**Hand-over after the visit: remote camera head for a rental chain**

The customer hires out small jibs and tripods to film crews, and repairs everything in its own branches. It wants a servo pan and tilt head, about 500 a year.

What they need:

- It carries a 2.72 kg camera, standing on a tripod or hanging upside down from a jib.
- Cameras are up to 120 mm wide. No part of one reaches more than 100 mm from the tilt axis, and it must swing clear all the way round.
- A camera's centre of mass lies 25 to 45 mm above its base. Crews balance each camera by hand, without tools. A lens change may then move the balance 40 mm forward, and the head must still hold and turn the camera.
- Both axes turn at least 300° either way, at 60°/s with a balanced camera.
- Tripod plates and jibs have four 1/4 inch bolts on a 76.2 mm circle. Cameras take a 1/4-20 screw.
- Their controllers give 6 V and 50 Hz servo pulses of 600 to 2400 µs, through three-way plugs at 2.54 mm pitch. The leads should come out near the mounting. Both axes together may draw 22 W.
- The jib counterweights are trimmed for a head of 839 g, so that is the limit.
- With both axes at mid-travel and its free leads aside, the head fits a case of 300 × 220 × 100 mm.
- Branch staff change worn parts with hand tools. The customer pays for those hours.
- Use is dry, indoors and out, with some dust.

Price: a middle-range product. Cost matters, but a head that keeps coming back for repair costs them more.

We would make it with our usual set-up: sheet-metal work, turning, milling, gear cutting, sawing, grinding, printing and assembly in house, with outside suppliers for castings, mouldings, extrusions, springs, heat treatment and coatings.

## Design

## What the camera asks of each axis

The camera weighs 2.72 × 9.81 = 26.7 N. With its centre of mass 40 mm out, tilt must hold 26.7 × 0.040 = 1.07 N m for as long as the shot lasts. Pan sees little gravity torque on a level mount.

A multi-turn winch servo suits the customer's controllers. It gives 1.29 N m at stall and 258°/s at 6 V. I take a third of stall, 0.43 N m, as lasting torque. That is an estimate to be tested. The reduction must then be at least 1.07 / 0.43 = 2.5, and at most 258 / 60 = 4.3.

## One upright, folded back over the pan axis

| Choice | Option | At the brief's limits | Result |
|---|---|---|---|
| Camera support | Fork with two uprights | 60 camera + 25 tube + 147 to the servo's back = 232 mm, over 220 | Out |
| | One upright, shelf reaching back | 198 mm | Taken |
| Drive | Servo straight on the axis | 0.43 N m lasting, 1.07 needed | Out |
| | Worm, say 20:1 | 258 / 20 = 13°/s | Out |
| | Spur pair, 3.8:1 | 1.6 N m lasting, 68°/s | Taken |
| Pan wiring | Slip ring | Six circuits for a travel that is limited anyway | Out |
| | Leads that twist | Only a slack bow and a cable tie | Taken |
| Balance | Row of screw holes | Needs a key, moves in steps | Out |
| | Slot and hand knob | Any height | Taken |

An arm pans on a square pedestal, and an upright at its end carries the tilt axis. Arm and upright are one part made twice: 38.1 × 25.4 mm tube, 158.75 long, with a 2 mm wall. The tilt axis lies 113 mm above the pan servo's back, so a 100 mm swing clears it.

With the camera over the pan axis, the upright's centre is 114.3 mm away and carries 26.7 × 0.1143 = 3.05 N m. Its two side walls alone have a section modulus of 2 × 2 × 25.4² / 6 = 430 mm³, which gives 7 MPa. Four long screws join the tubes. A filler inside the arm keeps them from crushing it.

## Gears that a small servo can drive

The gear has 76 teeth and the pinion 20, at module 0.8 on 38.4 mm centres. At stall each axis gives 1.29 × 3.8 = 4.9 N m, so the teeth carry 4.9 / 0.0304 = 161 N. With all of it on one tooth, the gear's root sees 161 / (3.175 × 0.8 × 0.435) = 146 MPa, hence 7075. The brass pinion sees 197 MPa if only the meshing width counts. Lasting torque gives a third of these.

Left open, the teeth would close on a finger with those 161 N. A printed guard, 1.5 mm thick, therefore boxes in each mesh, and the gaps it leaves narrow to under 6 mm before they reach the meshing teeth. At its mouth slots of 4.7 and 7.9 mm lie 3.6 mm from the pinion, where ISO 13857 asks for 10 and 20 mm; the closed cover asked for below must shut them. Two M3 screws hold it to the tube's sides. The slide bar passes the tilt guard at 1.75 mm, a trap for fingers that the cover's shape must also remove.

## Shafts that cannot drop out

Each axis turns on a hollow 25.4 mm shaft in two thin ball bearings, 27.8 mm apart. The tilt bearing nearer the camera carries 26.7 × (114.3 + 13.9) / 27.8 = 123 N from the camera alone.

Hub, spacer and inner rings are shut in between the shaft's lip and a threaded retainer, so neither shaft relies on friction when the head hangs. Torque goes from gear to hub to pedestal or slide, and the shafts carry none of it. Of each bearing only the outer ring is pressed, so the shafts slide out by hand.

## Balancing without tools

The shelf's carriage runs on a slotted bar, 9.5 mm up and 22.2 mm down from a setting with the shelf's top 29.4 mm below the tilt axis. The top can therefore lie 19.9 to 51.6 mm below it. A knob pulls on a nut behind the bar, and the nut is keyed into the carriage so that it cannot turn.

Tilted over at the lowest setting, with its balance 40 mm forward, the camera twists the carriage about the knob's stud with up to 26.7 × √(0.0756² + 0.040²) = 2.3 N m. I estimate that friction holds about 3 N m with the knob at 1 N m, to be tested.

## Pieces cut from stock

At 500 heads a year I avoid casting and moulding tools. Everything made is cut from plate, bar or tube, except the two gear guards, which are printed.

| Pieces | Material | Process | What it asks of the shape |
|---|---|---|---|
| Foot, shelf | 6061-T6 plate | Mill, anodise | Flat outlines |
| Pedestal, arm tubes | 6061-T6 tube | Saw, mill, anodise | Openings reached from outside |
| Foot plug, slide bar, carriage | 6061-T6 | Mill, anodise | Few set-ups, side threads in jigs |
| Pan hub, tilt hub, corner block, filler | 6061-T6, bare | Mill | Bores and faces square |
| Shafts, retainers, spacers, bearing carriers | 6061-T6 | Turn; shafts also ground, retainers slotted, carriers anodised | One chucking where fits must agree |
| Gears | 7075-T6 plate | Mill blank, hob, anodise | Hobbed on the bore |
| Pinions | Brass C360 | Turn, broach, hob | Spline open at one end |
| Slide nut | Steel 11SMnPb30 | Mill, tap, blacken | Boss and flange in one piece |
| Gear guards | PA12 | Print | Open box that needs no supports |

Servos, bearings, knob, cable bush, plugs and their socket, cable tie, label, safety wire, screws and washers are bought.

## Two leads through a turning joint

Both servo leads go down the pan shaft, whose bore is 19 mm at its narrowest. Only plain wire twists, in the shaft and in a slack bow below it. A cable tie on the pedestal's wall ends that length and takes any pull from outside. The tilt lead's coupling lies beyond the tie, on the pedestal's floor, so its latch has to pass such a pull on; if a test shows that it can't, the extension needs a tie too. Both leads leave by the front window.

The tilt servo's own lead must be about 400 mm long, so I will measure the first lot.

## Building and repairing it

1. Screw foot, plug and pedestal together.
2. Bond the carriers into the tubes and press in the bearings.
3. Fix each hub on its shaft, add gear and spacer, slide the shaft in and run the retainer down.
4. Fit the tilt servo, its gear guard and the label, bolt the upright to the arm with the tilt lead laid through, then fit the pan servo and its guard.
5. Lower the arm's hub into the pedestal, and screw the slide with its shelf to the tilt hub.
6. Couple and tie the leads, and set both meshes.

A servo comes out through the window in its tube's back, once its lead is untied and free and four M3 screws are out. Changing the tilt servo also means taking out the pan servo: its lead's plug is 2.7 mm thick, and the gap beside the pan servo is 2.55 mm. With its gear guard and retainer off, a shaft slides out and a drift reaches the bearings' outer rings. The tilt guard comes off with the slide bar turned up.

## Against the brief

- **2.72 kg, upright or hanging:** to be tested, for the bearings' rating and the knob's grip. With the shelf level and the camera over the pan axis, shelf and slide bar see 17 MPa, and the shafts are held positively. Beyond them one knob and one camera screw hold the camera over the crew, so each head comes with a safety wire, which ties the camera to a 5 mm hole in the slide bar's lower corner. Its hold in a fall is to be tested.
- **Balance 40 mm out:** 1.07 N m against an estimated 1.6 lasting. To be tested.
- **Camera size:** met. There is 68 mm from the pan axis to the shelf's screw heads for half a 120 mm camera, and 113 mm of swing.
- **Balance by hand, 25 to 45 mm:** met, with 19.9 to 51.6 mm in height. Fore and aft, the camera moves along the shelf's slots, which reach (76.8 − 6.4) / 2 = 35 mm either way. Where a web bars the screw, it goes in the next row, 12.7 mm further from the upright, to within 0.4 mm of the balance. A plain camera screw would need a tool there, so each head comes with one that has a thumb head.
- **Travel:** met, ±330° on pulses of 675 to 2325 µs.
- **Speed:** 258 / 3.8 = 68°/s without load. To be tested with a camera.
- **Supply:** met by the listed stall current, 2 × 1.8 A × 6 V = 21.6 W. With under 2% to spare, it must be measured.
- **Mounting, camera screw, plugs:** met, with four 6.5 mm holes on 76.2 mm, 6.75 mm slots and three-way plugs at 2.54 mm. The shelf's slots pass the 1/4-20 screw that comes with each head.
- **Mass 839 g: missed.** Base 213, yoke 470, cradle 112 and shelf 141 g make about 936 g. The servos alone are 220 g. The camera screw and safety wire, not in the model yet, add some 30 g, by estimate. The jibs will need retrimming unless 936 + 30 − 839 = 127 g, plus what a dust cover adds, comes off the foot, shelf and tubes. How much these can spare must be worked out, and the buyer asked about any rest. Neither these cuts nor the dust cover asked for below is in the model yet; both must be before release.
- **Case:** met, 264 × 198 × 90 mm.
- **Hand-tool repair:** met for servos, gears and bearings, with the extra work on the tilt servo. The pan shaft is changed together with its pressed-on hub.
- **Dust: missed.** The guards cover only the meshes; the rest of each gear and the tube ends are open. Each gear needs a closed cover, which must be worked out round the hub and round a tube that the gear overhangs by 12 mm on each side. How the bearings and greased teeth bear dust is to be tested.
- **Cost:** not costed. The price and the hours of each repair must be worked out before release, and the life of leads, gears and servos tested.

There is no brake, so an unbalanced camera is held only by gear friction when power goes. It could swing into someone, but only 22 − 21.6 = 0.4 W is left to release a brake, and 1.07 N m of constant drag would double the tilt's load to 2.14 N m, over the 1.6 lasting. No test has yet shown the unpowered servo holding 1.07 / 3.8 = 0.28 N m, so a label on the upright warns crews to stay out of the camera's swing, and to steady it by hand before they switch off. That can't help in a power cut, so the hazard stays open: if the servo fails that test, a brake is needed, and the buyer must be asked for its watts.

These weak spots stay open. The controllers' full 600 to 2400 µs would turn pan 360° either way, with no hard stops to protect the leads from overwinding, so stops must be added. Backlash is not corrected, and I expect position steps of about 3° from the servo's dead band; the buyer must be asked if these suit filming. The mesh is set by hand within the servo's 0.15 mm of play, and the servo and guard screws have only four threads in the tube wall, so the threads' wear over repeated servo changes must be tested.

design.py (build123d, millimetres) builds the pieces and their assembly, and ends with product, the parts list, where each made piece names the folder of its shop programs. Its other words: bodies: what moves as one, the first standing still; joins: how the copies of a body hold; joints: a tree, each at 0 in the pose drawn; after: joints that move first; holds_by: the pair that keeps a setting, or hand, or load; stops: copies that meet at the end of a range; couples: gears, screws, belts and cables; cables: drawn only; order: each copy with the way it comes from, and how far; show: about six seconds of the product at work; stands: false if it is held, hung or bolted down; mounted: what a wall, door or bench holds; comes_out: pulls right out; in_place: wound, tied or threaded where it sits; carries: the load of its use; yearly: how many are made in a year; spec: the ratings, loads, sizes and flows of such a product; drives: what moves each axis; tools: tool points with their payload; tolerances: datums, sizes and fits that matter, by piece. Part 1 of 2:

FILE: design.py
"""Servo pan and tilt head: two like joints, each a winch servo, a 3.8:1 spur pair and a hollow shaft."""

import math

from build123d import *


IN = 25.4
EDGE = 0.3  # broken edges
LEAD_IN = 0.4
PLAY = 0.2  # of a plug in its tube; the plugs are milled to suit each lot of tube

TRAVEL = 330  # of each axis either way, on pulses of 675 to 2325 microseconds; 1000 to 2000 give 200

# Frame screws: 6-32 UNC with a locking patch, heads to ASME B18.3
SCREW_D, SCREW_PITCH = 3.5, IN / 32
TAP_DRILL, CLEAR_D = 2.7, 3.7
HEAD_D, HEAD_H, KEY = 5.7, 3.5, 7 / 64 * IN
LOW_HEAD_H, LOW_HEAD_KEY = 1.8, IN / 16
FLAT_HEAD_D, FLAT_HEAD_KEY, SINK_D, SINK_ANGLE = 7.8, 5 / 64 * IN, 7.9, 82
SPOT_D, SPOT_DEPTH = 6.1, 0.5  # sunk seats give the gear's and the slide's screws a full diameter of thread each
SHORT, MEDIUM, LONG, THROUGH = IN / 4, 3 / 8 * IN, IN / 2, 1.25 * IN
SIDE_THREAD = 5.5  # depth of the threads in the plugs' sides
WIRE_HOLE_D = IN / 2

# Foot and pedestal
FOOT_D, FOOT_T = 90, 4
MOUNT_PCD, MOUNT_D = 3 * IN, 6.5  # for 1/4 inch bolts; 6-32 holes lie between them
FOOT_SCREW_PCD = 23
WALL = 2.0  # of all tubes
TUBE_W, TUBE_H, TUBE_R = 1.5 * IN, IN, 0.4  # 1 x 1-1/2 inch tube; the pedestal is 1-1/2 square
POST_H = 2 * IN
END_HOLE = IN / 8  # from a tube's end to its screw holes
POST_SCREW = 8.9  # from the middle of a face
POST_WINDOW_W, POST_WINDOW_H, WINDOW_R = 1.125 * IN, 1.5 * IN, 3.2
JACK_HOLE_D, JACK_HOLE_X, JACK_HOLE_Z = 3.0, 11, IN / 2
PLUG_W, PLUG_H, PLUG_R = TUBE_W - 2 * WALL - PLAY, IN / 4, 1.5
SIDE_DRILL = PLUG_W / 2 - POST_SCREW  # neighbouring side holes meet
TIE_X, TIE_Z, TIE_HOLES = 2.5, 22, 8.6  # a cable tie holds both leads to the back wall

# Arm tube. In a joint's frame x runs along the tube from the axis, and z from the gear's side through the tube.
TUBE_L, AXIS_IN = 6.25 * IN, IN
TUBE_END = TUBE_L - AXIS_IN
CORNER_X = 4.5 * IN
CORNER_SCREW_X = 6.9
CORNER_SCREW_Y = 13
BLOCK_W, BLOCK_H = TUBE_H - 2 * WALL - PLAY, 5 / 16 * IN
FILLER_H = TUBE_H - 2 * WALL - PLAY / 2  # keeps the corner screws from crushing the arm
FILLER_WAY, FILLER_WEB, FILLER_R = 19.4, 2.5, 5.5
BUSH_BORE, BUSH_D, BUSH_L, BUSH_PRESS = 3 / 8 * IN, 15 / 32 * IN, IN / 2, 0.05  # lines the corner's cable hole and passes a servo plug
BUSH_FLANGE_D, BUSH_FLANGE_T = 11 / 16 * IN, 1.2

# Bearings, carriers, shaft, spacer and retainer. Hub, spacer and inner rings are shut in between the shaft's lip and its retainer.
SHAFT_D, SHAFT_BORE = IN, 21.4
HUB_END_BORE, HUB_END_L, BORE_CONE = 19, 22, 2  # a thicker wall under the hub and the first bearing keeps the journal round in the tilt hub's clamp
BEARING_D, BEARING_W = 1.25 * IN, 5 / 32 * IN
INNER_RING_D, OUTER_RING_BORE = 27.7, 28.1
CARRIER_D, CARRIER_H = 36, 3.2
SEAT_D, BOND_GAP, SPIGOT_H, CARRIER_BORE = 33.8, 0.03, 2.2, 29.8  # retaining compound holds a carrier, so that its thin seat stays round
BEARING_PRESS, JOURNAL_D = 0.01, SHAFT_D - 0.01  # only the outer ring is tight; the shaft slides through the inner rings by hand
FLANGE_D, FLANGE_H = 1.25 * IN, 2  # of spacer and retainer
PAD_D, PAD_H = 27.5, 0.3  # bears on the inner ring only
SLIP = 0.04  # of the spacer on the shaft, and of the lip in the slide bar
HUB_SEAT_D, LIP_D, LIP_H, PILOT_DEPTH = 25.6, 27.5, 1.6, 2  # the lip holds the hub and centres the slide
THREAD_D, THREAD_PITCH, RELIEF_D, RELIEF_W = 25, 0.75, 24, 1.5  # M25 x 0.75
TAKE_UP = 0.5  # the journal ends inside its bearing, so that the retainer always reaches the ring
COLLAR_D, COLLAR_H = 28.5, 3.4
SPANNER_SLOT_W, SPANNER_SLOT_H = 3, 1.2
RETAINER_H = PAD_H + FLANGE_H + COLLAR_H

# Spur pair: 3.8:1, 62 and 18 across, greased. At stall the teeth carry 161 N; the pinion is twice as wide as the gear.
MODULE = 0.8
PRESSURE_ANGLE, BACKLASH = 20, 0.04
GEAR_TEETH, PINION_TEETH = 76, 20
RATIO = GEAR_TEETH / PINION_TEETH
CENTRES = MODULE * (GEAR_TEETH + PINION_TEETH) / 2
GEAR_D, PINION_D = MODULE * (GEAR_TEETH + 2), MODULE * (PINION_TEETH + 2)
GEAR_GAP, GEAR_T, PINION_T = 5 / 16 * IN, IN / 8, IN / 4
GEAR_SLOT_R, GEAR_SLOT_W, GEAR_SLOT_ARC = 21.5, 8, 28
GEAR_WEB_D = 54  # sunk on the screws' side
SPLINE_TEETH, SPLINE_D, SPLINE_ROOT, SPLINE_L = 24, 5.9, 5.3, 3.9  # Hitec 24-tooth spline
SPLINE_PLAY, SPLINE_DEPTH, SPLINE_DRILL_DEPTH, SPLINE_MOUTH = 0.04, 4.1, 4.6, 6.2
HORN_SCREW_D, HORN_SCREW_L, HORN_HOLE_D, HORN_THREAD = 2.5, 8, 2.7, 6.5  # M2.5
BUTTON_D, BUTTON_H, BUTTON_RIM, BUTTON_TOP_D, BUTTON_KEY = 4.7, 1.4, 0.2, 1.9, 1.5  # ISO 7380
WASHER_D, WASHER_T = 6, 0.5

# Gear guard: a printed box over the mesh, screwed to the tube's sides. Heights count from the tube's face.
GUARD_X, GUARD_L, GUARD_T = 26, 24.5, 1.5  # clears the hubs, and the gear's tips by 1 mm
GUARD_DROP, GUARD_RISE, GUARD_END = 17.3, 11, 5.5  # stays off the pedestal and the slide; its end wall stays off the servo's cover
GUARD_W = TUBE_W + PLAY + 2 * GUARD_T
GUARD_SCREW_X, GUARD_SCREW_Z = (46, 30), 7
GUARD_SCREW_L, GUARD_HOLE_D = 5, 3.4  # M3; the screws end short of the servo

# Hubs. Each takes its gear's torque straight to the pedestal or the slide; the shafts carry none.
HUB_T, HUB_D, HUB_PCD, LOBE_D = 5 / 16 * IN, 32, 34, 7
BOSS_D, GEAR_BORE = 27.94, 28  # the gear's pilot; on the pan hub the press swells it by 0.02
HUB_SCREW = HUB_PCD / 2 * math.cos(math.radians(45))
HUB_BACK, HUB_BLEND = -HUB_SCREW - LOBE_D / 2, 2.4
CLAMP_X, EAR_X = -19, -22.6
EAR_HALF, SLIT, CLAMP_SPOT_D, CLAMP_PLAY = 7, 1.2, 6, 0.02  # the tilt hub's clamp; its screw takes 1.2 N m
PAN_HUB_HALF, PAN_HUB_R = 17.8, 3.2
HUB_PRESS, LIP_ROOM_D = 0.03, 28  # the pan hub is a closed ring, pressed on its shaft
PAN_HUB_THREAD, PAN_HUB_DRILL = 5, 6.3
HUB_TOP = HUB_T + GEAR_T
STACK = GEAR_GAP + HUB_TOP

# Servo, in the joint's frame
SERVO_L, SERVO_W, SERVO_R, OUTPUT_IN = 59.5, 29, 2, 11.6
SERVO_X0 = CENTRES - OUTPUT_IN
SERVO_X = SERVO_X0 + SERVO_L / 2
SERVO_BACK, SERVO_LID, SERVO_DECK = 45.8, 4.5, -1.2
SERVO_COVER_L, SERVO_COVER_W, SERVO_COVER = 48, 25, -4.9
SERVO_BOSS_D, SERVO_BOSS, SERVO_PAD, SERVO_PAD_H = 15, -6.5, 19, 0.7
SERVO_NOTCH, SERVO_NOTCH_H = 5.5, 1.8
TAB_L, TAB_T, TAB_R, TAB_HOLE_D, RIB_W, RIB_L = 74, 4.3, 3, 4.5, 2, 70
SERVO_HOLES_L, SERVO_HOLES_W = 67.2, 18
M3_D, M3_PITCH, M3_DRILL = 3, 0.5, 2.5  # four full threads in the tube's wall strip at 2.5 kN; the screws take 0.4 N m, or 0.7 kN
M3_L, M3_HEAD_D, M3_HEAD_H, M3_KEY, M3_WASHER_D, M3_WASHER_BORE = 8, 5.5, 3, 2.5, 7, 3.2  # ISO 4762 and ISO 7089
GROMMET_Z, GROMMET_L, GROMMET_D, GROMMET_TIP = 40.4, 5, 5.6, 4.2
OUTPUT_Z = -6.9
OUTPUT_D, OUTPUT_L = 9, 8
SERVO_PLAY, SERVO_CUT_R, RIB_CUT_W = 0.15, 2.1, 4.4  # the window locates the servo; its play sets the mesh
BACK_WINDOW_L, BACK_WINDOW_W = 75, 30.4

# Slide, carriage and shelf; heights count from the tilt axis
SLIDE_W, SLIDE_T, SLIDE_R = 1.25 * IN, IN / 4, 2
SLIDE_TOP, SLIDE_BOTTOM, SLIDE_HOLE_D = 17.3, -88, 19
SLIDE_UP, SLIDE_DOWN = 3 / 8 * IN, 7 / 8 * IN
SLOT_W = 8
NUT_L, NUT_PLAY = 14, 0.2
EYE_X, EYE_Y, EYE_D = 82, 11.2, 5  # for the camera's safety wire, clear of the carriage
RECESS_STEP, RECESS_DEPTH, NUT_FLANGE_T = 2.4, 2.4, 2.2
KEYWAY_DEPTH, KEYWAY_GAP = 2, 0.3  # the nut's boss passes the slot and keys into the carriage; it stays off the keyway's floor, so that the knob clamps
NUT_BOSS_H = SLIDE_T - RECESS_DEPTH + KEYWAY_DEPTH - KEYWAY_GAP
SHELF_TOP, KNOB_Z = -29.4, -53.4
SHELF_L, SHELF_T, SHELF_TAPER = 5.25 * IN, 3 / 16 * IN, 7 / 8 * IN
SHELF_W, SHELF_R = 3.5 * IN, 2
FORK_W, FORK_GAP, FORK_R = 32.5, 1, 1.6  # the gap keeps the fork's round corners off the slide's edges
COLUMNS, COLUMN_PITCH, FIRST_COLUMN = 8, IN / 2, IN / 2
CAMERA_SLOT_W = 6.75  # for the camera's 1/4-20 thumb screw, which comes in the box
CAMERA_SLOTS, SLOT_WEB = (26, 26, 16), 4.4
CARRIAGE_W, CARRIAGE_H, CARRIAGE_T = 1.75 * IN, 10.3, 3 / 8 * IN
TONGUE_BLEND, TOE, TOE_R = 6.35, 7, 3  # the toe props the shelf's overhang against the knob's pull
TONGUE_W, GUIDE_PLAY = 16, 0.1  # of the cheeks on the slide, and of the nut in slot and keyway; anodising takes up a quarter of it
KNOB_DROP = SHELF_TOP - SHELF_T - KNOB_Z
SHELF_SCREW_X, SHELF_SCREW_Y = -SLIDE_T - CARRIAGE_T / 2, 12
FORK_SCREW_X, FORK_SCREW_Y = -SLIDE_T / 2, 0.75 * IN
KNOB_D, KNOB_H, KNOB_DOME, NECK_D, NECK_H = 27, 12.9, 6, 12, 4.5
STUD_D, STUD_PITCH, STUD_L, STUD_HOLE_D, STUD_DRILL = 4.8, IN / 32, 5 / 8 * IN, 5.1, 4.0  # 10-32 UNF
KNOB_TURNS = math.ceil((STUD_L - CARRIAGE_T + KEYWAY_DEPTH) / STUD_PITCH)  # until the stud is out of its nut

# Leads: three twisted 22 AWG wires, with servo plugs of 2.54 mm pitch
WIRE_D, LAY, LAY_STEP = 1.6, 22, 4
SERVO_PLUG_L, SERVO_PLUG_W, SERVO_PLUG_T, PLUG_BEVEL, CONTACT_PITCH = 14.2, 7.9, 2.7, 0.7, 2.54
CRIMP_IN = 2  # how far a wire runs into its housing
SOCKET_L, SOCKET_WALL, SOCKET_DEPTH, SOCKET_PLAY = 20, 0.8, 9, 0.05
LATCH_W, BARB_H, BARB_L = 3, 0.4, 1.4
BUNDLE_D = WIRE_D * (1 + 2 / math.sqrt(3))
TIE_W, TIE_T, TIE_HEAD, TIE_HEAD_H = 2.5, 1, 4.5, 3.5

# Warning label, on the upright's side
LABEL_L, LABEL_W, LABEL_T, LABEL_X = 50, 20, 0.2, 80

# Where the links lie
POST_TOP = FOOT_T + POST_H
ARM_Z = POST_TOP + STACK
ARM_TOP = ARM_Z + TUBE_H
UPRIGHT_X = CORNER_X - TUBE_H / 2
TILT_Z = ARM_TOP + TUBE_END
SLIDE_X = UPRIGHT_X - STACK  # its back
BEARING_TOP = STACK + TUBE_H + CARRIER_H  # along a shaft, from its lip
HUB_SEAT_L, JOURNAL_END, SHAFT_END = HUB_TOP - EDGE, BEARING_TOP - TAKE_UP, BEARING_TOP + RETAINER_H - EDGE

ON_BASE, UNDER_TOP = (Align.CENTER, Align.CENTER, Align.MIN), (Align.CENTER, Align.CENTER, Align.MAX)
HUB_HOLES = [(x * HUB_SCREW, y * HUB_SCREW) for x, y in ((1, 1), (-1, 1), (-1, -1), (1, -1))]
SERVO_HOLES = [(SERVO_X + x * SERVO_HOLES_L / 2, y * SERVO_HOLES_W / 2) for x, y in ((1, 1), (-1, 1), (-1, -1), (1, -1))]
CORNER_HOLES = [(x * CORNER_SCREW_X, y * CORNER_SCREW_Y) for x, y in ((1, 1), (-1, 1), (-1, -1), (1, -1))]
SHELF_HOLES = [(x, side * y) for x, y in ((SHELF_SCREW_X, SHELF_SCREW_Y), (FORK_SCREW_X, FORK_SCREW_Y)) for side in (-1, 1)]
TUBE_END_HOLES = (END_HOLE - AXIS_IN, TUBE_END - END_HOLE)
SIDES = [Vector(0, -1, 0), Vector(1, 0, 0), Vector(0, 1, 0), Vector(-1, 0, 0)]


def side_places(half_x, half_y, z, offsets):
    """Places on the four sides of a block, z pointing outward."""
    return [
        Plane(origin=Vector(side.X * half_x, side.Y * half_y, z) + Vector(-side.Y, side.X, 0) * offset, x_dir=(0, 0, 1), z_dir=side).location
        for side in SIDES
        for offset in offsets
    ]


def turned(*outline):
    """A half section (radius, z), ready to revolve."""
    with BuildSketch(Plane.XZ) as section:
        Polygon(*outline, align=None)
    return section.sketch


def polar(radius, angle):
    return radius * math.cos(angle), radius * math.sin(angle)


def spur_outline(teeth):
    """Involute teeth, the first on +x."""
    pitch_r, angle = MODULE * teeth / 2, math.radians(PRESSURE_ANGLE)
    base_r, tip_r, root_r = pitch_r * math.cos(angle), pitch_r + MODULE, pitch_r - 1.25 * MODULE
    start_r, step = max(base_r, root_r), 2 * math.pi / teeth

    def half(radius):
        roll = math.acos(min(base_r / radius, 1))
        return step / 4 - BACKLASH / 2 / pitch_r + math.tan(angle) - angle - math.tan(roll) + roll

    with BuildLine() as tooth:
        for way in (-1, 1):
            ThreePointArc(*[polar(r, way * half(r)) for r in (start_r, pitch_r, tip_r)])
            if root_r < base_r:
                Line(*[polar(r, way * half(r)) for r in (root_r, base_r)])
        ThreePointArc(*[polar(tip_r, way * half(tip_r)) for way in (-1, 0, 1)])
        ThreePointArc(*[polar(root_r, at) for at in (half(root_r), step / 2, step - half(root_r))])
    with BuildSketch() as outline:
        make_face([edge.rotate(Axis.Z, 360 * k / teeth) for k in range(teeth) for edge in tooth.edges()])
    return outline.sketch


def spline_points(play=0):
    return [polar(((SPLINE_D, SPLINE_ROOT)[k % 2] + play) / 2, math.pi * k / SPLINE_TEETH) for k in range(2 * SPLINE_TEETH)]


def make_foot():
    with BuildPart() as foot:
        Cylinder(FOOT_D / 2, FOOT_T, align=ON_BASE)
        chamfer(foot.edges().filter_by(GeomType.CIRCLE), EDGE)
        Hole(WIRE_HOLE_D / 2)
        with PolarLocations(MOUNT_PCD / 2, 4):
            Hole(MOUNT_D / 2)
        with PolarLocations(MOUNT_PCD / 2, 4, 45):
            Hole(CLEAR_D / 2)
        with Locations(Plane.XY.reverse()), PolarLocations(FOOT_SCREW_PCD / 2, 4):
            CounterSinkHole(CLEAR_D / 2, SINK_D / 2, counter_sink_angle=SINK_ANGLE)
    return foot.part


def plug_outline(width=PLUG_W):
    with BuildSketch() as outline:
        RectangleRounded(width, PLUG_W, PLUG_R)
    return outline.sketch


def make_foot_plug():
    with BuildPart() as plug:
        extrude(plug_outline(), PLUG_H)
        chamfer(plug.edges().group_by(Axis.Z)[-1], LEAD_IN)
        Hole(WIRE_HOLE_D / 2)
        with PolarLocations(FOOT_SCREW_PCD / 2, 4):
            Hole(SCREW_D / 2)
        with Locations(*side_places(PLUG_W / 2, PLUG_W / 2, END_HOLE, (-POST_SCREW, POST_SCREW))):
            Hole(SCREW_D / 2, SIDE_THREAD)
            Hole(TAP_DRILL / 2, SIDE_DRILL)
    return plug.part


def post_window():
    with BuildSketch(Plane.XZ.offset(TUBE_W / 2)) as window, Locations((0, POST_H / 2)):
        RectangleRounded(POST_WINDOW_W, POST_WINDOW_H, WINDOW_R)
    return window.sketch


def jack_places():
    """Holes for a socket plate in the pedestal's back wall."""
    return [Location((x * JACK_HOLE_X, TUBE_W / 2, POST_H / 2 + z * JACK_HOLE_Z), (-90, 0, 0)) for x in (-1, 1) for z in (-1, 1)]


def tie_places():
    return [Location((TIE_X + x * TIE_HOLES / 2, TUBE_W / 2, TIE_Z - FOOT_T), (-90, 0, 0)) for x in (-1, 1)]


def make_pedestal():
    with BuildPart() as post:
        with BuildSketch():
            RectangleRounded(TUBE_W, TUBE_W, TUBE_R)
            Rectangle(TUBE_W - 2 * WALL, TUBE_W - 2 * WALL, mode=Mode.SUBTRACT)
        extrude(amount=POST_H)
        extrude(post_window(), -WALL, mode=Mode.SUBTRACT)
        for z in (END_HOLE, POST_H - END_HOLE):
            with Locations(*side_places(TUBE_W / 2, TUBE_W / 2, z, (-POST_SCREW, POST_SCREW))):
                Hole(CLEAR_D / 2, WALL)
        with Locations(*jack_places(), *tie_places()):
            Hole(JACK_HOLE_D / 2, WALL)
    return post.part


def pan_hub_outline():
    with BuildSketch() as outline:
        RectangleRounded(2 * PAN_HUB_HALF, 2 * PAN_HUB_HALF, PAN_HUB_R)
    return outline.sketch


def make_pan_hub():
    """z = 0 stands on the pedestal."""
    bore = (HUB_SEAT_D - HUB_PRESS) / 2
    with BuildPart() as hub:
        extrude(pan_hub_outline(), HUB_T)
        Cylinder(BOSS_D / 2, HUB_TOP, align=ON_BASE)
        chamfer(hub.edges().group_by(Axis.Z)[-1], EDGE)
        extrude(plug_outline(), -PLUG_H)
        chamfer(hub.edges().group_by(Axis.Z)[0], LEAD_IN)
        with Locations(Plane.XY.offset(-PLUG_H).reverse()):
            CounterSinkHole(LIP_ROOM_D / 2, LIP_ROOM_D / 2 + EDGE, PLUG_H, counter_sink_angle=90)
        with Locations(Plane.XY.offset(HUB_TOP), Plane.XY.reverse()):
            CounterSinkHole(bore, bore + EDGE, HUB_TOP, counter_sink_angle=90)
        with Locations((0, 0, HUB_T)), Locations(*HUB_HOLES):
            Hole(SCREW_D / 2, PAN_HUB_THREAD)
            Hole(TAP_DRILL / 2, PAN_HUB_DRILL)
        with Locations(*side_places(PLUG_W / 2, PLUG_W / 2, -END_HOLE, (-POST_SCREW, POST_SCREW))):
            Hole(SCREW_D / 2, SIDE_THREAD)
            Hole(TAP_DRILL / 2, SIDE_DRILL)
    return hub.part


def ear_outline():
    with BuildSketch() as ear:
        Rectangle(-EAR_X, 2 * EAR_HALF, align=(Align.MAX, Align.CENTER))
        fillet(ear.vertices().group_by(Axis.X)[0], LEAD_IN)
    return ear.sketch


def tilt_hub_outline():
    """Its back is flat, so that the key reaches the clamp screw."""
    with BuildSketch() as outline:
        Circle(HUB_D / 2)
        with Locations((-HUB_SCREW, 0)):
            SlotCenterToCenter(2 * HUB_SCREW, LOBE_D, rotation=90)
        with Locations(HUB_HOLES[0], HUB_HOLES[3]):
            Circle(LOBE_D / 2)
        waists = [v for v in outline.vertices() if abs(math.hypot(v.X, v.Y) - HUB_D / 2) < 0.01 and abs(v.Y) > HUB_SCREW / 2]
        fillet(waists, HUB_BLEND)
        add(ear_outline())
        fillet([outline.vertices().sort_by_distance((HUB_BACK, side * EAR_HALF))[0] for side in (-1, 1)], HUB_BLEND)
    return outline.sketch


def make_tilt_hub():
    """z = 0 bears on the slide and on the shaft's lip."""
    bore = (HUB_SEAT_D + CLAMP_PLAY) / 2
    with BuildPart() as hub:
        extrude(tilt_hub_outline(), HUB_T)
        Cylinder(BOSS_D / 2, HUB_TOP, align=ON_BASE)
        chamfer(hub.edges().group_by(Axis.Z)[-1], EDGE)
        with Locations(Plane.XY.offset(HUB_TOP), Plane.XY.reverse()):
            CounterSinkHole(bore, bore + EDGE, HUB_TOP, counter_sink_angle=90)
        with Locations(*HUB_HOLES):
            Hole(SCREW_D / 2)
        # The clamp screw's seat, clearance and thread, and the slit
        with Locations(Location((CLAMP_X, EAR_HALF + HUB_BLEND, HUB_T / 2), (-90, 0, 0))):
            CounterBoreHole(CLEAR_D / 2, CLAMP_SPOT_D / 2, HUB_BLEND, EAR_HALF + HUB_BLEND)
            Hole(SCREW_D / 2)
        Box(-EAR_X, SLIT, HUB_TOP, align=(Align.MAX, Align.CENTER, Align.MIN), mode=Mode.SUBTRACT)
    return hub.part


def servo_window(ribs=True):
    """The opening for the servo's gear case, with a notch for each rib."""
    with BuildSketch() as window:
        with Locations((SERVO_X, 0)):
            RectangleRounded(SERVO_L + 2 * SERVO_PLAY, SERVO_W + 2 * SERVO_PLAY, SERVO_CUT_R)
            if ribs:
                RectangleRounded(RIB_L + 4 * EDGE, RIB_CUT_W, SERVO_CUT_R)
    return window.sketch


def back_window():
    """The servo goes in through it, tabs first."""
    with BuildSketch(Plane.XY.offset(TUBE_H)) as window, Locations((SERVO_X, 0)):
        RectangleRounded(BACK_WINDOW_L, BACK_WINDOW_W, WINDOW_R)
    return window.sketch


def make_arm_tube():
    with BuildPart() as tube:
        with BuildSketch(Plane.YZ.offset(-AXIS_IN)), Locations((0, TUBE_H / 2)):
            RectangleRounded(TUBE_W, TUBE_H, TUBE_R)
            Rectangle(TUBE_W - 2 * WALL, TUBE_H - 2 * WALL, mode=Mode.SUBTRACT)
        extrude(amount=TUBE_L)
        # Carrier seats, in line through both walls
        with Locations(Plane.XY.offset(TUBE_H), Plane.XY.reverse()):
            CounterSinkHole(SEAT_D / 2, SEAT_D / 2 + EDGE, TUBE_H, counter_sink_angle=90)
        # Servo
        extrude(servo_window(), WALL, mode=Mode.SUBTRACT)
        extrude(back_window(), -WALL, mode=Mode.SUBTRACT)
        with Locations((0, 0, WALL)), Locations(*SERVO_HOLES):
            Hole(M3_D / 2, WALL)
        # Gear guard
        with Locations(*guard_places(TUBE_W / 2)):
            Hole(M3_D / 2, WALL)
        # Corner joint
        with Locations((CORNER_X, 0)):
            Hole(WIRE_HOLE_D / 2)
            with Locations(*CORNER_HOLES):
                Hole(CLEAR_D / 2)
        # A hole in each wall at each end
        for x in TUBE_END_HOLES:
            with Locations((x, 0, TUBE_H / 2)), Locations(Rot(0, 0, 0), Rot(90, 0, 0)):
                Hole(CLEAR_D / 2)
    return tube.part


def make_corner_block():
    with BuildPart() as block:
        extrude(plug_outline(BLOCK_W), BLOCK_H)
        Hole(BUSH_D / 2)
        chamfer(block.edges().group_by(Axis.Z)[-1], LEAD_IN)
        with Locations(*CORNER_HOLES):
            Hole(SCREW_D / 2)
        with Locations(*side_places(BLOCK_W / 2, PLUG_W / 2, END_HOLE, (0,))):
            Hole(SCREW_D / 2, SIDE_THREAD)
            Hole(TAP_DRILL / 2, PLUG_W / 2)
    return block.part


def filler_outline():
    """Open toward the pan axis, for the tilt lead."""
    with BuildSketch() as outline:
        add(plug_outline(BLOCK_W))
        with Locations((BLOCK_W / 2 - FILLER_WEB, 0)):
            RectangleRounded(2 * BLOCK_W, FILLER_WAY, FILLER_R, align=(Align.MAX, Align.CENTER), mode=Mode.SUBTRACT)
        fillet([v for v in outline.vertices().group_by(Axis.X)[0] if abs(v.Y) < CORNER_SCREW_Y], PLUG_R)
    return outline.sketch


def make_arm_filler():
    with BuildPart() as filler:
        extrude(filler_outline(), FILLER_H)
        chamfer(filler.edges().group_by(Axis.Z)[0] + filler.edges().group_by(Axis.Z)[-1], LEAD_IN)
        with Locations(*CORNER_HOLES):
            Hole(CLEAR_D / 2)
    return filler.part


def make_bearing_carrier():
    floor, spigot, seat = CARRIER_H - BEARING_W, (SEAT_D - BOND_GAP) / 2, (BEARING_D - BEARING_PRESS) / 2
    with BuildPart() as carrier:
        section = turned(
            (CARRIER_BORE / 2, -SPIGOT_H), (spigot - EDGE, -SPIGOT_H), (spigot, EDGE - SPIGOT_H), (spigot, 0),
            (CARRIER_D / 2, 0), (CARRIER_D / 2, CARRIER_H - EDGE), (CARRIER_D / 2 - EDGE, CARRIER_H),
            (seat + EDGE, CARRIER_H), (seat, CARRIER_H - EDGE), (seat, floor), (CARRIER_BORE / 2, floor),
        )
        revolve(section)
    return carrier.part


def make_hollow_shaft():
    """z = 0 is the face of the lip that holds the hub."""
    bore, narrow, lip, seat, journal, thread = SHAFT_BORE / 2, HUB_END_BORE / 2, LIP_D / 2, HUB_SEAT_D / 2, JOURNAL_D / 2, THREAD_D / 2
    with BuildPart() as shaft:
        section = turned(
            (narrow + LEAD_IN, -LIP_H), (lip - EDGE, -LIP_H), (lip, EDGE - LIP_H), (lip, 0),
            (seat, 0), (seat, HUB_SEAT_L - LEAD_IN), (journal, HUB_SEAT_L),
            (journal, JOURNAL_END - LEAD_IN), (thread, JOURNAL_END), (RELIEF_D / 2, JOURNAL_END), (RELIEF_D / 2, JOURNAL_END + RELIEF_W),
            (thread, JOURNAL_END + RELIEF_W), (thread, SHAFT_END - LEAD_IN), (thread - LEAD_IN, SHAFT_END),
            (bore + LEAD_IN, SHAFT_END), (bore, SHAFT_END - LEAD_IN), (bore, HUB_END_L + BORE_CONE), (narrow, HUB_END_L), (narrow, LEAD_IN - LIP_H),
        )
        revolve(section)
    return shaft.part


def make_retainer():
    """z = 0 bears on the outer bearing. It is run down until the end play is gone, and set with threadlocker."""
    bore, back = THREAD_D / 2, PAD_H + FLANGE_H
    with BuildPart() as retainer:
        section = turned(
            (bore, EDGE), (bore + EDGE, 0), (PAD_D / 2, 0), (PAD_D / 2, PAD_H), (FLANGE_D / 2, PAD_H), (FLANGE_D / 2, back - EDGE), (FLANGE_D / 2 - EDGE, back),
            (COLLAR_D / 2, back), (COLLAR_D / 2, RETAINER_H - EDGE), (COLLAR_D / 2 - EDGE, RETAINER_H), (bore + EDGE, RETAINER_H), (bore, RETAINER_H - EDGE),
        )
        revolve(section)
        with Locations((0, 0, RETAINER_H)):
            Box(FLANGE_D, SPANNER_SLOT_W, SPANNER_SLOT_H, align=UNDER_TOP, mode=Mode.SUBTRACT)
    return retainer.part


def make_spacer():
    """z = 0 bears on the inner bearing, the neck on the hub."""
    bore, back, top = (SHAFT_D + SLIP) / 2, PAD_H + FLANGE_H, GEAR_GAP - CARRIER_H
    with BuildPart() as spacer:
        section = turned(
            (bore, EDGE), (bore + EDGE, 0), (PAD_D / 2, 0), (PAD_D / 2, PAD_H), (FLANGE_D / 2, PAD_H), (FLANGE_D / 2, back - EDGE), (FLANGE_D / 2 - EDGE, back),
            (PAD_D / 2, back), (PAD_D / 2, top), (bore + EDGE, top), (bore, top - EDGE),
        )
        revolve(section)
    return spacer.part


def gear_slots():
    with BuildSketch() as slots:
        with BuildLine(mode=Mode.PRIVATE):
            middle = CenterArc((0, 0), GEAR_SLOT_R, -GEAR_SLOT_ARC / 2, GEAR_SLOT_ARC)
        with PolarLocations(0, 4):
            SlotArc(middle, GEAR_SLOT_W)
    return slots.sketch


def make_gear():
    with BuildPart() as gear:
        extrude(spur_outline(GEAR_TEETH), GEAR_T)
        with Locations(Plane.XY.reverse()):
            CounterSinkHole(GEAR_BORE / 2, GEAR_BORE / 2 + EDGE, counter_sink_angle=90)
        with Locations(*HUB_HOLES):
            Hole(CLEAR_D / 2)
        extrude(gear_slots(), GEAR_T, mode=Mode.SUBTRACT)
        with Locations((0, 0, GEAR_T)):
            Hole(GEAR_WEB_D / 2, SPOT_DEPTH)
    return gear.part


def make_pinion():
    """z = 0 sits on the servo's output."""
    with BuildPart() as pinion:
        Cylinder(PINION_D / 2 + EDGE, PINION_T, align=ON_BASE)
        chamfer(pinion.edges().filter_by(GeomType.CIRCLE), 2 * EDGE)  # the teeth slide into mesh
        extrude(spur_outline(PINION_TEETH), PINION_T, mode=Mode.INTERSECT)
        Hole(HORN_HOLE_D / 2)
        Cone(SPLINE_MOUTH / 2, 0, SPLINE_MOUTH / 2, align=ON_BASE, mode=Mode.SUBTRACT)
        Cylinder(SPLINE_ROOT / 2, SPLINE_DRILL_DEPTH, align=ON_BASE, mode=Mode.SUBTRACT)
        with BuildSketch():
            Polygon(*spline_points(SPLINE_PLAY), align=None)
        extrude(amount=SPLINE_DEPTH, mode=Mode.SUBTRACT)
    return pinion.part


def guard_places(half):
    """A screw on each side, out of line, so that the guard can't swing on them."""
    return [Location((x, side * half, GUARD_SCREW_Z), (-90 * side, 0, 0)) for side, x in zip((-1, 1), GUARD_SCREW_X)]


def make_gear_guard():
    """In the joint's frame. Open toward the axis, where the gear runs in."""
    corner = (Align.MIN, Align.CENTER, Align.MIN)
    with BuildPart() as guard:
        with Locations((GUARD_X, 0, -GUARD_DROP)):
            Box(GUARD_L, GUARD_W, GUARD_DROP + GUARD_RISE, align=corner)
        with Locations((GUARD_X, 0, GUARD_T - GUARD_DROP)):
            Box(GUARD_L - GUARD_T, GUARD_W - 2 * GUARD_T, GUARD_DROP + GUARD_RISE, align=corner, mode=Mode.SUBTRACT)
        with Locations((GUARD_X, 0, -GUARD_END)):
            Box(GUARD_L, GUARD_W - 2 * GUARD_T, GUARD_END + GUARD_RISE, align=corner, mode=Mode.SUBTRACT)
        with Locations(*guard_places(GUARD_W / 2)):
            Hole(GUARD_HOLE_D / 2, GUARD_T)
    return guard.part


def slide_outline():
    """In the joint's frame, so +x points down the slide."""
    with BuildSketch() as outline:
        with Locations((-(SLIDE_TOP + SLIDE_BOTTOM) / 2, 0)):
            RectangleRounded(SLIDE_TOP - SLIDE_BOTTOM, SLIDE_W, SLIDE_R)
    return outline.sketch


def slide_slot(step=0):
    with BuildSketch() as slot:
        with Locations((-KNOB_Z + (SLIDE_DOWN - SLIDE_UP) / 2, 0)):
            SlotOverall(SLIDE_UP + SLIDE_DOWN + NUT_L + 2 * step, SLOT_W + 2 * step)
    return slot.sketch


def make_slide_bar():
    """z = 0 is the back, against the hub."""
    with BuildPart() as slide:
        extrude(slide_outline(), -SLIDE_T)
        chamfer(slide.edges().group_by(Axis.Z)[0] + slide.edges().group_by(Axis.Z)[-1], EDGE)
        CounterBoreHole(SLIDE_HOLE_D / 2, (LIP_D + SLIP) / 2, PILOT_DEPTH)
        Cone((LIP_D + SLIP) / 2, (LIP_D + SLIP) / 2 + EDGE, EDGE, align=UNDER_TOP, mode=Mode.SUBTRACT)
        with Locations(Plane.XY.offset(-SLIDE_T).reverse()), Locations(*HUB_HOLES):
            CounterBoreHole(CLEAR_D / 2, SPOT_D / 2, SPOT_DEPTH)
        extrude(slide_slot(), -SLIDE_T, mode=Mode.SUBTRACT)
        extrude(slide_slot(RECESS_STEP + NUT_PLAY), -RECESS_DEPTH, mode=Mode.SUBTRACT)
        with Locations((EYE_X, EYE_Y)):
            Hole(EYE_D / 2)
    return slide.part


def nut_outline(step=0):
    with BuildSketch() as outline:
        SlotOverall(NUT_L + 2 * step, SLOT_W - GUIDE_PLAY + 2 * step)
    return outline.sketch


def make_slide_nut():
    """z = 0 bears on the floor of the slide's recess. The boss is also the carriage's lower guide, so that tilting can't rock the knob loose."""
    with BuildPart() as nut:
        extrude(nut_outline(RECESS_STEP), -NUT_FLANGE_T)
        extrude(nut_outline(), NUT_BOSS_H)
        chamfer(nut.edges().group_by(Axis.Z)[-1], LEAD_IN)
        Hole(STUD_D / 2)
    return nut.part


def carriage_outline():
    """Seen along the knob's stud, with +x down the slide from the shelf's underside."""
    with BuildSketch() as outline:
        Rectangle(CARRIAGE_H, CARRIAGE_W, align=(Align.MIN, Align.CENTER))
        Rectangle(KNOB_DROP + TOE, TONGUE_W, align=(Align.MIN, Align.CENTER))
        fillet(outline.vertices().group_by(Axis.X)[-1], TOE_R)
        fillet([v for v in outline.vertices() if abs(v.X - CARRIAGE_H) < 0.01 and abs(v.Y) < TONGUE_W], TONGUE_BLEND)
    return outline.sketch


def keyway_outline():
    """Round the upper end of the nut's boss, and open at the toe."""
    with BuildSketch() as outline, Locations((KNOB_DROP - NUT_L / 2 - NUT_PLAY, 0)):
        SlotOverall(2 * NUT_L, SLOT_W, align=(Align.MIN, Align.CENTER))
    return outline.sketch


def make_carriage():
    """z = 0 rides on the slide's face; the cheeks stand beside it, and the keyway holds the nut against turning."""
    with BuildPart() as carriage:
        extrude(carriage_outline(), -CARRIAGE_T)
        with BuildSketch():
            Rectangle(CARRIAGE_H, CARRIAGE_W, align=(Align.MIN, Align.CENTER))
            Rectangle(CARRIAGE_H, SLIDE_W + GUIDE_PLAY, align=(Align.MIN, Align.CENTER), mode=Mode.SUBTRACT)
        extrude(amount=SLIDE_T)
        chamfer(carriage.edges().group_by(Axis.Z)[-1].filter_by(Axis.X).filter_by_position(Axis.Y, -SLIDE_W / 2 - 1, SLIDE_W / 2 + 1), LEAD_IN)
        extrude(keyway_outline(), -KEYWAY_DEPTH, mode=Mode.SUBTRACT)
        mouth = carriage.edges().filter_by_position(Axis.Z, -0.01, 0.01).filter_by_position(Axis.X, CARRIAGE_H, KNOB_DROP + TOE - EDGE)
        chamfer([e for e in mouth if abs(e.center().Y) < SLOT_W / 2 + 0.01], EDGE)
        with Locations((KNOB_DROP, 0)):
            Hole(STUD_HOLE_D / 2)
        with BuildSketch(Plane.YZ), Locations(*[(y, SLIDE_T + x) for x, y in SHELF_HOLES]):
            Circle(SCREW_D / 2)
        extrude(amount=CARRIAGE_H + TONGUE_BLEND, mode=Mode.SUBTRACT)
    return carriage.part


def shelf_outline():
    """x = 0 is level with the slide's back."""
    half = [(-SLIDE_T - FORK_GAP, FORK_W / 2), (0, FORK_W / 2), (0, CARRIAGE_W / 2), (-SHELF_TAPER, SHELF_W / 2), (-SHELF_L, SHELF_W / 2)]
    with BuildSketch() as outline:
        Polygon(*half, *[(x, -y) for x, y in half[::-1]], align=None)
        fillet(outline.vertices().filter_by_position(Axis.X, -SHELF_L, -SHELF_TAPER), SHELF_R)
        fillet(outline.vertices().filter_by_position(Axis.X, -SLIDE_T - 2 * FORK_GAP, -SLIDE_T), FORK_R)
    return outline.sketch


def camera_slots():
    """Middle and length of each slot; every second column is turned end for end."""
    span = sum(CAMERA_SLOTS) + SLOT_WEB * (len(CAMERA_SLOTS) - 1)
    return [
        ((FIRST_COLUMN - SHELF_L + column * COLUMN_PITCH, (-1) ** column * (sum(CAMERA_SLOTS[:k]) + k * SLOT_WEB + (length - span) / 2)), length)
        for column in range(COLUMNS)
        for k, length in enumerate(CAMERA_SLOTS)
    ]


def make_shelf():
    with BuildPart() as shelf:
        extrude(shelf_outline(), -SHELF_T)
        chamfer(shelf.edges().group_by(Axis.Z)[-1], EDGE)
        with BuildSketch():
            for middle, length in camera_slots():
                with Locations(middle):
                    SlotOverall(length, CAMERA_SLOT_W, rotation=90)
        extrude(amount=-SHELF_T, mode=Mode.SUBTRACT)
        with Locations(*SHELF_HOLES):
            Hole(CLEAR_D / 2)
    return shelf.part


# Bought parts


def make_servo_case():
    with BuildPart() as case:
        with BuildSketch(Plane.XY.offset(SERVO_DECK)), Locations((SERVO_X, 0)):
            RectangleRounded(SERVO_L, SERVO_W, SERVO_R)
        extrude(amount=SERVO_BACK - SERVO_DECK)
        fillet(case.edges().group_by(Axis.Z)[-1], 0.8)
        # Seam of the rear lid
        with BuildSketch(Plane.XY.offset(SERVO_BACK - SERVO_LID)), Locations((SERVO_X, 0)):
            RectangleRounded(SERVO_L + 1, SERVO_W + 1, SERVO_R)
            RectangleRounded(SERVO_L - 2 * EDGE, SERVO_W - 2 * EDGE, SERVO_R, mode=Mode.SUBTRACT)
        extrude(amount=EDGE, mode=Mode.SUBTRACT)
        # Four lid screws, each in a notch
        with BuildSketch(Plane.XY.offset(SERVO_BACK)), Locations((SERVO_X, 0)), GridLocations(SERVO_L, SERVO_W, 2, 2):
            RectangleRounded(2 * SERVO_NOTCH, 2 * SERVO_NOTCH, SERVO_R)
        extrude(amount=-SERVO_NOTCH_H, mode=Mode.SUBTRACT)
        with Locations((SERVO_X, 0, SERVO_BACK - SERVO_NOTCH_H)), GridLocations(SERVO_L - SERVO_NOTCH, SERVO_W - SERVO_NOTCH, 2, 2):
            Cone(1.9, 1.5, 1.2, align=ON_BASE)
            with Locations((0, 0, 1.2), Location((0, 0, 1.2), (0, 0, 90))):
                Box(2, 0.5, 1.4, mode=Mode.SUBTRACT)
        # Gear cover and the boss of the output's bearing
        with BuildSketch(Plane.XY.offset(SERVO_DECK)), Locations((SERVO_X0 + SERVO_COVER_L / 2 + 1, 0)):
            RectangleRounded(SERVO_COVER_L, SERVO_COVER_W, 2 * SERVO_R)
        extrude(amount=SERVO_COVER - SERVO_DECK, taper=10)
        with BuildSketch(Plane.XY.offset(SERVO_COVER)), Locations((SERVO_X0 + SERVO_COVER_L - SERVO_PAD / 2, 0)):
            RectangleRounded(SERVO_PAD, SERVO_PAD, SERVO_R)
        extrude(amount=-SERVO_PAD_H)
        with Locations((CENTRES, 0, SERVO_BOSS)):
            Cylinder(SERVO_BOSS_D / 2, SERVO_DECK - SERVO_BOSS, align=ON_BASE)
        # Mounting tabs and their ribs
        with BuildSketch(Plane.XY.offset(WALL)):
            with Locations((SERVO_X, 0)):
                RectangleRounded(TAB_L, SERVO_W, TAB_R)
            with Locations(*SERVO_HOLES):
                Circle(TAB_HOLE_D / 2, mode=Mode.SUBTRACT)
        extrude(amount=TAB_T)
        with BuildSketch(Plane.XZ), Locations((SERVO_X, 0)):
            Polygon((-RIB_L / 2, WALL), (-SERVO_L / 2, 0), (SERVO_L / 2, 0), (RIB_L / 2, WALL), align=None)
        extrude(amount=RIB_W / 2, both=True)
        # Bore of the output
        with Locations((CENTRES, 0, SERVO_BOSS)):
            Cylinder(OUTPUT_D / 2 + 0.05, OUTPUT_L + OUTPUT_Z - SERVO_BOSS + 0.05, align=ON_BASE, mode=Mode.SUBTRACT)
        # Grommet of the lead
        with Locations(Location((SERVO_X0 + EDGE, 0, GROMMET_Z), (0, -90, 0))):
            Cone(GROMMET_D / 2, GROMMET_TIP / 2, GROMMET_L + EDGE, align=ON_BASE)
    return case.part


def make_servo_output():
    """z = 0 is the shoulder under the spline."""
    with BuildPart() as output:
        with BuildSketch():
            Circle(OUTPUT_D / 2)
        extrude(amount=-OUTPUT_L)
        with BuildSketch():
            Polygon(*spline_points(), align=None)
        extrude(amount=SPLINE_L)
        with Locations((0, 0, SPLINE_L)):
            Hole(HORN_SCREW_D / 2, HORN_THREAD)
    return output.part


def make_ring(outside, bore):
    with BuildPart() as ring:
        Cylinder(outside / 2, BEARING_W, align=ON_BASE)
        Hole(bore / 2)
        rim = outside if outside == BEARING_D else bore
        chamfer([e for e in ring.edges().filter_by(GeomType.CIRCLE) if abs(e.radius - rim / 2) < 0.01], 0.25)
    return ring.part


def make_inner_ring():
    return make_ring(INNER_RING_D, SHAFT_D)


def make_outer_ring():
    return make_ring(BEARING_D, OUTER_RING_BORE)


def make_cap_screw(length, head=HEAD_H, key=KEY, d=SCREW_D, head_d=HEAD_D):
    with BuildPart() as screw:
        Cylinder(head_d / 2, head, align=ON_BASE)
        with BuildSketch():
            Circle(d / 2)
        extrude(amount=-length)
        chamfer(screw.edges().group_by(Axis.Z)[0] + screw.edges().group_by(Axis.Z)[-1], EDGE)
        with BuildSketch(Plane.XY.offset(head)):
            RegularPolygon(key / 2, 6, major_radius=False)
        extrude(amount=-0.6 * head, mode=Mode.SUBTRACT)
    return screw.part


def make_flat_screw():
    """z = 0 is the face that it is sunk into."""
    slope = math.tan(math.radians(SINK_ANGLE / 2))
    top, neck = (FLAT_HEAD_D - SINK_D) / 2 / slope, (SCREW_D - SINK_D) / 2 / slope
    with BuildPart() as screw:
        revolve(turned((0, top), (0, top - MEDIUM), (SCREW_D / 2, top - MEDIUM), (SCREW_D / 2, neck), (FLAT_HEAD_D / 2, top)))
        with BuildSketch(Plane.XY.offset(top)):
            RegularPolygon(FLAT_HEAD_KEY / 2, 6, major_radius=False)
        extrude(amount=-1.5, mode=Mode.SUBTRACT)
    return screw.part


def make_horn_screw():
    with BuildPart() as screw:
        with BuildSketch(Plane.XZ):
            with BuildLine():
                rim, top = (BUTTON_D / 2, BUTTON_RIM), (BUTTON_TOP_D / 2, BUTTON_H)
                Polyline(top, (0, BUTTON_H), (0, -HORN_SCREW_L), (HORN_SCREW_D / 2, -HORN_SCREW_L), (HORN_SCREW_D / 2, 0), (BUTTON_D / 2, 0), rim)
                RadiusArc(top, rim, BUTTON_D / 2)
            make_face()
        revolve()
        with BuildSketch(Plane.XY.offset(BUTTON_H)):
            RegularPolygon(BUTTON_KEY / 2, 6, major_radius=False)
        extrude(amount=-0.7 * BUTTON_H, mode=Mode.SUBTRACT)
    return screw.part


def make_washer(outside, bore):
    with BuildPart() as washer:
        Cylinder(outside / 2, WASHER_T, align=ON_BASE)
        Hole(bore / 2)
    return washer.part


def make_warning_label():
    with BuildPart() as label:
        Box(LABEL_L, LABEL_W, LABEL_T, align=ON_BASE)
    return label.part


def make_cable_bush():
    """z = 0 is the underside of the flange."""
    with BuildPart() as bush:
        with BuildSketch():
            Circle((BUSH_D + BUSH_PRESS) / 2)
        extrude(amount=BUSH_FLANGE_T - BUSH_L)
        chamfer(bush.edges().group_by(Axis.Z)[0], LEAD_IN)
        Cylinder(BUSH_FLANGE_D / 2, BUSH_FLANGE_T, align=ON_BASE)
        Hole(BUSH_BORE / 2)
    return bush.part


def make_knob():
    """z = 0 bears on the carriage."""
    with BuildPart() as knob:
        with BuildSketch(Plane.XZ):
            with Locations((0, NECK_H + KNOB_H - KNOB_DOME)):
                Ellipse(KNOB_D / 2, KNOB_DOME)
                Rectangle(KNOB_D, KNOB_H - KNOB_DOME, align=(Align.CENTER, Align.MAX))
            Rectangle(NECK_D, NECK_H, align=(Align.CENTER, Align.MIN))
            Rectangle(STUD_D, STUD_L, align=(Align.CENTER, Align.MAX))
            split(bisect_by=Plane.YZ)
        revolve()
        fillet(knob.edges().filter_by_position(Axis.Z, NECK_H - 0.01, NECK_H + 0.01), 0.8)
    return knob.part


def keyed_section(play=0):
    """Across a servo plug. Two bevelled edges key it."""
    with BuildSketch(Plane.YZ) as section:
        outline = Rectangle(SERVO_PLUG_W + 2 * play, SERVO_PLUG_T + 2 * play)
        chamfer(outline.vertices().group_by(Axis.Y)[0], PLUG_BEVEL)
    return section.sketch


def make_servo_plug():
    """The wires enter at x = 0."""
    with BuildPart() as plug:
        extrude(keyed_section(), SERVO_PLUG_L)
        with GridLocations(0, CONTACT_PITCH, 1, 3):
            with Locations((SERVO_PLUG_L, 0)):
                Box(12, 1, 1, mode=Mode.SUBTRACT)
            Box(2 * CRIMP_IN, WIRE_D + 0.2, WIRE_D + 0.2, mode=Mode.SUBTRACT)
            with Locations((SERVO_PLUG_L / 2, 0, SERVO_PLUG_T / 2)):
                Box(3, 1.5, 0.8, mode=Mode.SUBTRACT)
    return plug.part


def make_extension_socket():
    """The plug enters at x = 0, one way up only. A latch hooks behind it, and lifts with a fingernail."""
    under, top, hook = SERVO_PLUG_T / 2 + SOCKET_PLAY, SERVO_PLUG_T / 2 + SOCKET_WALL, SOCKET_DEPTH - SERVO_PLUG_L - SOCKET_PLAY
    with BuildPart() as socket:
        Box(SOCKET_L, SERVO_PLUG_W + 2 * SOCKET_WALL, 2 * top, align=(Align.MIN, Align.CENTER, Align.CENTER))
        extrude(keyed_section(SOCKET_PLAY), SOCKET_DEPTH, mode=Mode.SUBTRACT)
        with BuildSketch(Plane.XZ):
            Polygon((0, under), (0, top), (hook - BARB_L, top), (hook - BARB_L, under), (hook, SERVO_PLUG_T / 2 - BARB_H), (hook, under), align=None)
        extrude(amount=LATCH_W / 2, both=True)
        with Locations((SOCKET_L, 0)), GridLocations(0, CONTACT_PITCH, 1, 3):
            Box(2 * CRIMP_IN, WIRE_D + 0.2, WIRE_D + 0.2, mode=Mode.SUBTRACT)
    return socket.part


def make_cable_tie():
    """Drawn tight round two leads and the wall between its holes; y = 0 is the wall's outside."""
    with BuildPart() as tie:
        with BuildSketch():
            with Locations((0, TIE_T)):
                RectangleRounded(2 * (BUNDLE_D + TIE_T), WALL + BUNDLE_D + 2 * TIE_T, 1.5 * TIE_T, align=(Align.CENTER, Align.MAX))
            Rectangle(2 * BUNDLE_D, WALL + BUNDLE_D, align=(Align.CENTER, Align.MAX), mode=Mode.SUBTRACT)
        extrude(amount=TIE_W / 2, both=True)
        with Locations((BUNDLE_D, 0)):
            Box(TIE_HEAD, TIE_HEAD_H, TIE_HEAD, align=(Align.CENTER, Align.MIN, Align.CENTER))
    return tie.part


def lay(body, way, start, end, flat=False):
    """Cable points for three wires along a smooth line, twisted or side by side. start and end: the direction from the first wire to the last."""
    path = Edge.make_spline([Vector(p) for p in way])
    steps, side, frames = math.ceil(path.length / LAY_STEP), Vector(start), []
    for step in range(steps + 1):
        ahead = path.tangent_at(step / steps)
        side = (side - ahead * side.dot(ahead)).normalized()
        frames.append((path.position_at(step / steps), ahead, side))
    twist = math.atan2(ahead.cross(side).dot(Vector(end)), side.dot(Vector(end)))
    twist += 0 if flat else 2 * math.pi * round(path.length / LAY - twist / (2 * math.pi))
    wires = ([], [], [])
    for k, wire in enumerate(wires):
        radius, angle = ((k - 1) * WIRE_D, 0) if flat else (WIRE_D / math.sqrt(3), math.radians(210 - 120 * k))
        for step, (at, ahead, side) in enumerate(frames):
            u, v = polar(radius, angle + twist * step / steps)
            out = side * u + ahead.cross(side) * v
            heading = (ahead + ahead.cross(out) * (twist / path.length)).normalized()
            wire.append([body, [round(c, 2) for c in at + out], [round(c, 3) for c in heading]])
    return wires


def in_joint(joint, way):
    return [tuple(Plane(joint).from_local_coords(point)) for point in way]


def contacts(body, place, start):
    """Cable points where three wires run in a plug or socket, from start along its x."""
    frame = Plane(place)
    return [[[body, list(frame.from_local_coords((x, (k - 1) * CONTACT_PITCH, 0))), list(frame.x_dir)] for x in (start, start + CRIMP_IN)] for k in range(3)]


def lead(*runs):
    """Ground, supply and signal."""
    colours = ("black plastic", "#d8222e plastic", "#f2cf1d plastic")
    return [{"d": WIRE_D, "finish": colour, "through": [point for run in runs for point in run[k]]} for k, colour in enumerate(colours)]


def copies(name, first, last=None):
    return [f"{name}-{n}" for n in range(first, (last or first) + 1)]


def screws_in(name, first, places):
    """A step for each screw, along its own axis."""
    return [{"put": copies(name, first + k), "from": list(Plane(place).z_dir), "travel": 40} for k, place in enumerate(places)]

def cap_screw(size, length, kind="socket cap screw"):
    thread = {"male": True, "d": SCREW_D, "pitch": SCREW_PITCH, "from": [0, 0, 0], "to": [0, 0, -length]}
    return {"bought": f"{kind} 6-32 UNC x {size} in with locking patch", "material": "alloy steel 42CrMo4", "finish": "blackened steel", "threads": [thread]}


def made(folder, finish, material="aluminium 6061-T6"):
    return {"folder": folder, "material": material, "finish": finish}


# Frames of the two joints, and what lies in them
PAN = Pos(0, 0, ARM_Z)
TILT = Pos(UPRIGHT_X, 0, TILT_Z) * Rot(0, 90, 0)
JOINTS = (PAN, TILT)
OVER = Rot(180, 0, 0)
FACES = [joint * face for joint in JOINTS for face in (OVER, Pos(0, 0, TUBE_H))]
OUTPUTS = [joint * Pos(CENTRES, 0, OUTPUT_Z) * OVER * Rot(0, 0, 180 / PINION_TEETH) for joint in JOINTS]
SERVO_MOUNTS = [joint * Pos(x, y) for joint in JOINTS for x, y in SERVO_HOLES]
GUARD_MOUNTS = [joint * place for joint in JOINTS for place in guard_places(GUARD_W / 2)]
CLAMP = TILT * Location((CLAMP_X, EAR_HALF, HUB_T / 2 - STACK), (-90, 0, 0))
SLIDE_FACE = TILT * Pos(0, 0, -STACK - SLIDE_T)
SHELF_PLACE = Pos(SLIDE_X, 0, TILT_Z + SHELF_TOP)
POST_SCREWS = [place for z in (FOOT_T + END_HOLE, POST_TOP - END_HOLE) for place in side_places(TUBE_W / 2, TUBE_W / 2, z, (-POST_SCREW, POST_SCREW))]
UPRIGHT_SCREWS = [Pos(CORNER_X, 0, 0) * place for place in side_places(TUBE_H / 2, TUBE_W / 2, ARM_TOP + END_HOLE, (0,))]

# The leads' ends
LAID_Z = FOOT_T + PLUG_H + SERVO_PLUG_T / 2 + SOCKET_WALL
PAN_PLUG = Plane(origin=(-14.5, -139, 8.5), x_dir=(0.1, -1, -0.34), z_dir=(1, -0.07, 0.5)).location
TILT_PLUG = Plane(origin=(-82, -27, 8.6), x_dir=(-1, -0.2, -0.36), z_dir=(0.128, -1, 0.2)).location
COUPLING = Plane(origin=(6, -0.5, LAID_Z), x_dir=(-0.1, -1, 0), z_dir=(0, 0, 1)).location  # on the pedestal's floor, latch up, past the length that twists
COUPLED_PLUG = COUPLING * Pos(SOCKET_DEPTH - SERVO_PLUG_L, 0, 0)

# The leads' ways. Past a servo, in the joint's frame, the tilt lead lies flat against the wall and keeps clear of the servo's screws.
BESIDE, LEAD_H = -(SERVO_W / 2 + TUBE_W / 2 - WALL) / 2, 17.1
PAST_SERVO = [(90, BESIDE, LEAD_H), (32, BESIDE, LEAD_H)]
THROUGH_WINDOW = [(28.3, BESIDE, 18.2), (26, -15.1, 19.4), (24.3, -14.2, 21.4), (23.2, -13.8, 24.6)]  # in the back window's corner
LEAD_X, LEAD_Z = SERVO_X0 - GROMMET_L, ARM_Z + GROMMET_Z
TIED_Y = TUBE_W / 2 - WALL - BUNDLE_D / 2
PAN_TIED, TILT_TIED = ([(TIE_X + side * BUNDLE_D / 2, TIED_Y, TIE_Z + z * TIE_W / 2) for z in (1, -1)] for side in (-1, 1))
PAN_LEAD_TOP = [(LEAD_X, 0, LEAD_Z), (15, 0.5, LEAD_Z), (4, 2.5, 114.2), (-3.5, 2.5, 112), (-7.5, 1.5, 106), (-6.5, 0.5, 98), (-4, 0, 90)]
PAN_SLACK = [(-2.5, 1, 66), (-1, 0.5, 58), (1.5, -3, 50.5), (4, -6, 44), (5.5, -5, 37.5), (5, 0.5, 34), (3, 7, 33.3), (1.4, 12.4, 31.6), (0.8, 15.1, 27.3)]  # each lead hangs in a bow, which the twist draws on
TILT_SLACK = [(3.2, -2, 66), (4.3, -2.3, 58), (6.6, -3.4, 50.5), (9.5, -3.6, 44), (11.3, -1.4, 38.6), (10.8, 3, 35.3), (8.5, 8, 33.6), (5.9, 12.6, 31.3), (4.4, 15.1, 27.3)]
PAN_LEAD_OUT = [
    *PAN_SLACK, *PAN_TIED, (0.6, 13.8, 16.4), (0, 9.5, 13.6), (-1, 2, 13.6), (-1.8, -8, 14.4), (-3.2, -17, 13.8),
    (-7, -24.3, 12), (-14.8, -27.6, 8), (-26.3, -27.2, 6.3), (-30.6, -26.4, 9.9),
    (-31.4, -25.7, 16), (-27.4, -24.9, 21.1), (-19.5, -24.9, 21.6), (-13.6, -28.2, 17.2), (-10.5, -35, 12.5), (-10, -43, 8.5), (-11.6, -54, 6), (-13.9, -74, 5),
    (-16, -101, 6.5), (-17.3, -119.7, 9.1), (-15.8, -130.8, 10),
]
TILT_LEAD_LOOP = [(LEAD_X, 0, GROMMET_Z), (19.3, -0.6, 40.1), (15, -4.9, 37.8), (15.5, -9.7, 33.8), (19.3, -13.1, 29.7)]  # in the joint's frame
ROUND_CORNER = [(118.2, -14.4, 136), (116.5, -9.4, 124), (114.2, -3.4, 112), (113.3, -1.5, 104), (112.6, -1.2, 97.6), (110, -2.7, 92.8), (105, -6.5, 91), (97, -12.8, 90.9)]
TILT_LEAD_TOP = [(20.8, -14, 103.8), (16.9, -12.2, 108.9), (12.4, -8.4, 111.9), (7.4, -4.6, 110.3), (3.9, -2.6, 105), (3, -1.2, 98), (3, -1, 90)]
TILT_LEAD_DOWN = [*TILT_SLACK, *TILT_TIED, (4.8, 14.1, 16.6), (5.9, 11, 13.7), (6.6, 7.2, 12.6)]
TILT_LEAD_OUT = [
    (3.6, -23.5, 12.4), (1.6, -28.6, 11.4), (-3.6, -32.6, 9), (-13, -34.2, 6.6), (-24, -33.8, 6.8), (-32, -32, 11),
    (-39, -30, 15.3), (-50, -28, 17.8), (-64.4, -26.1, 14.9), (-73.9, -25.9, 11.9),
]
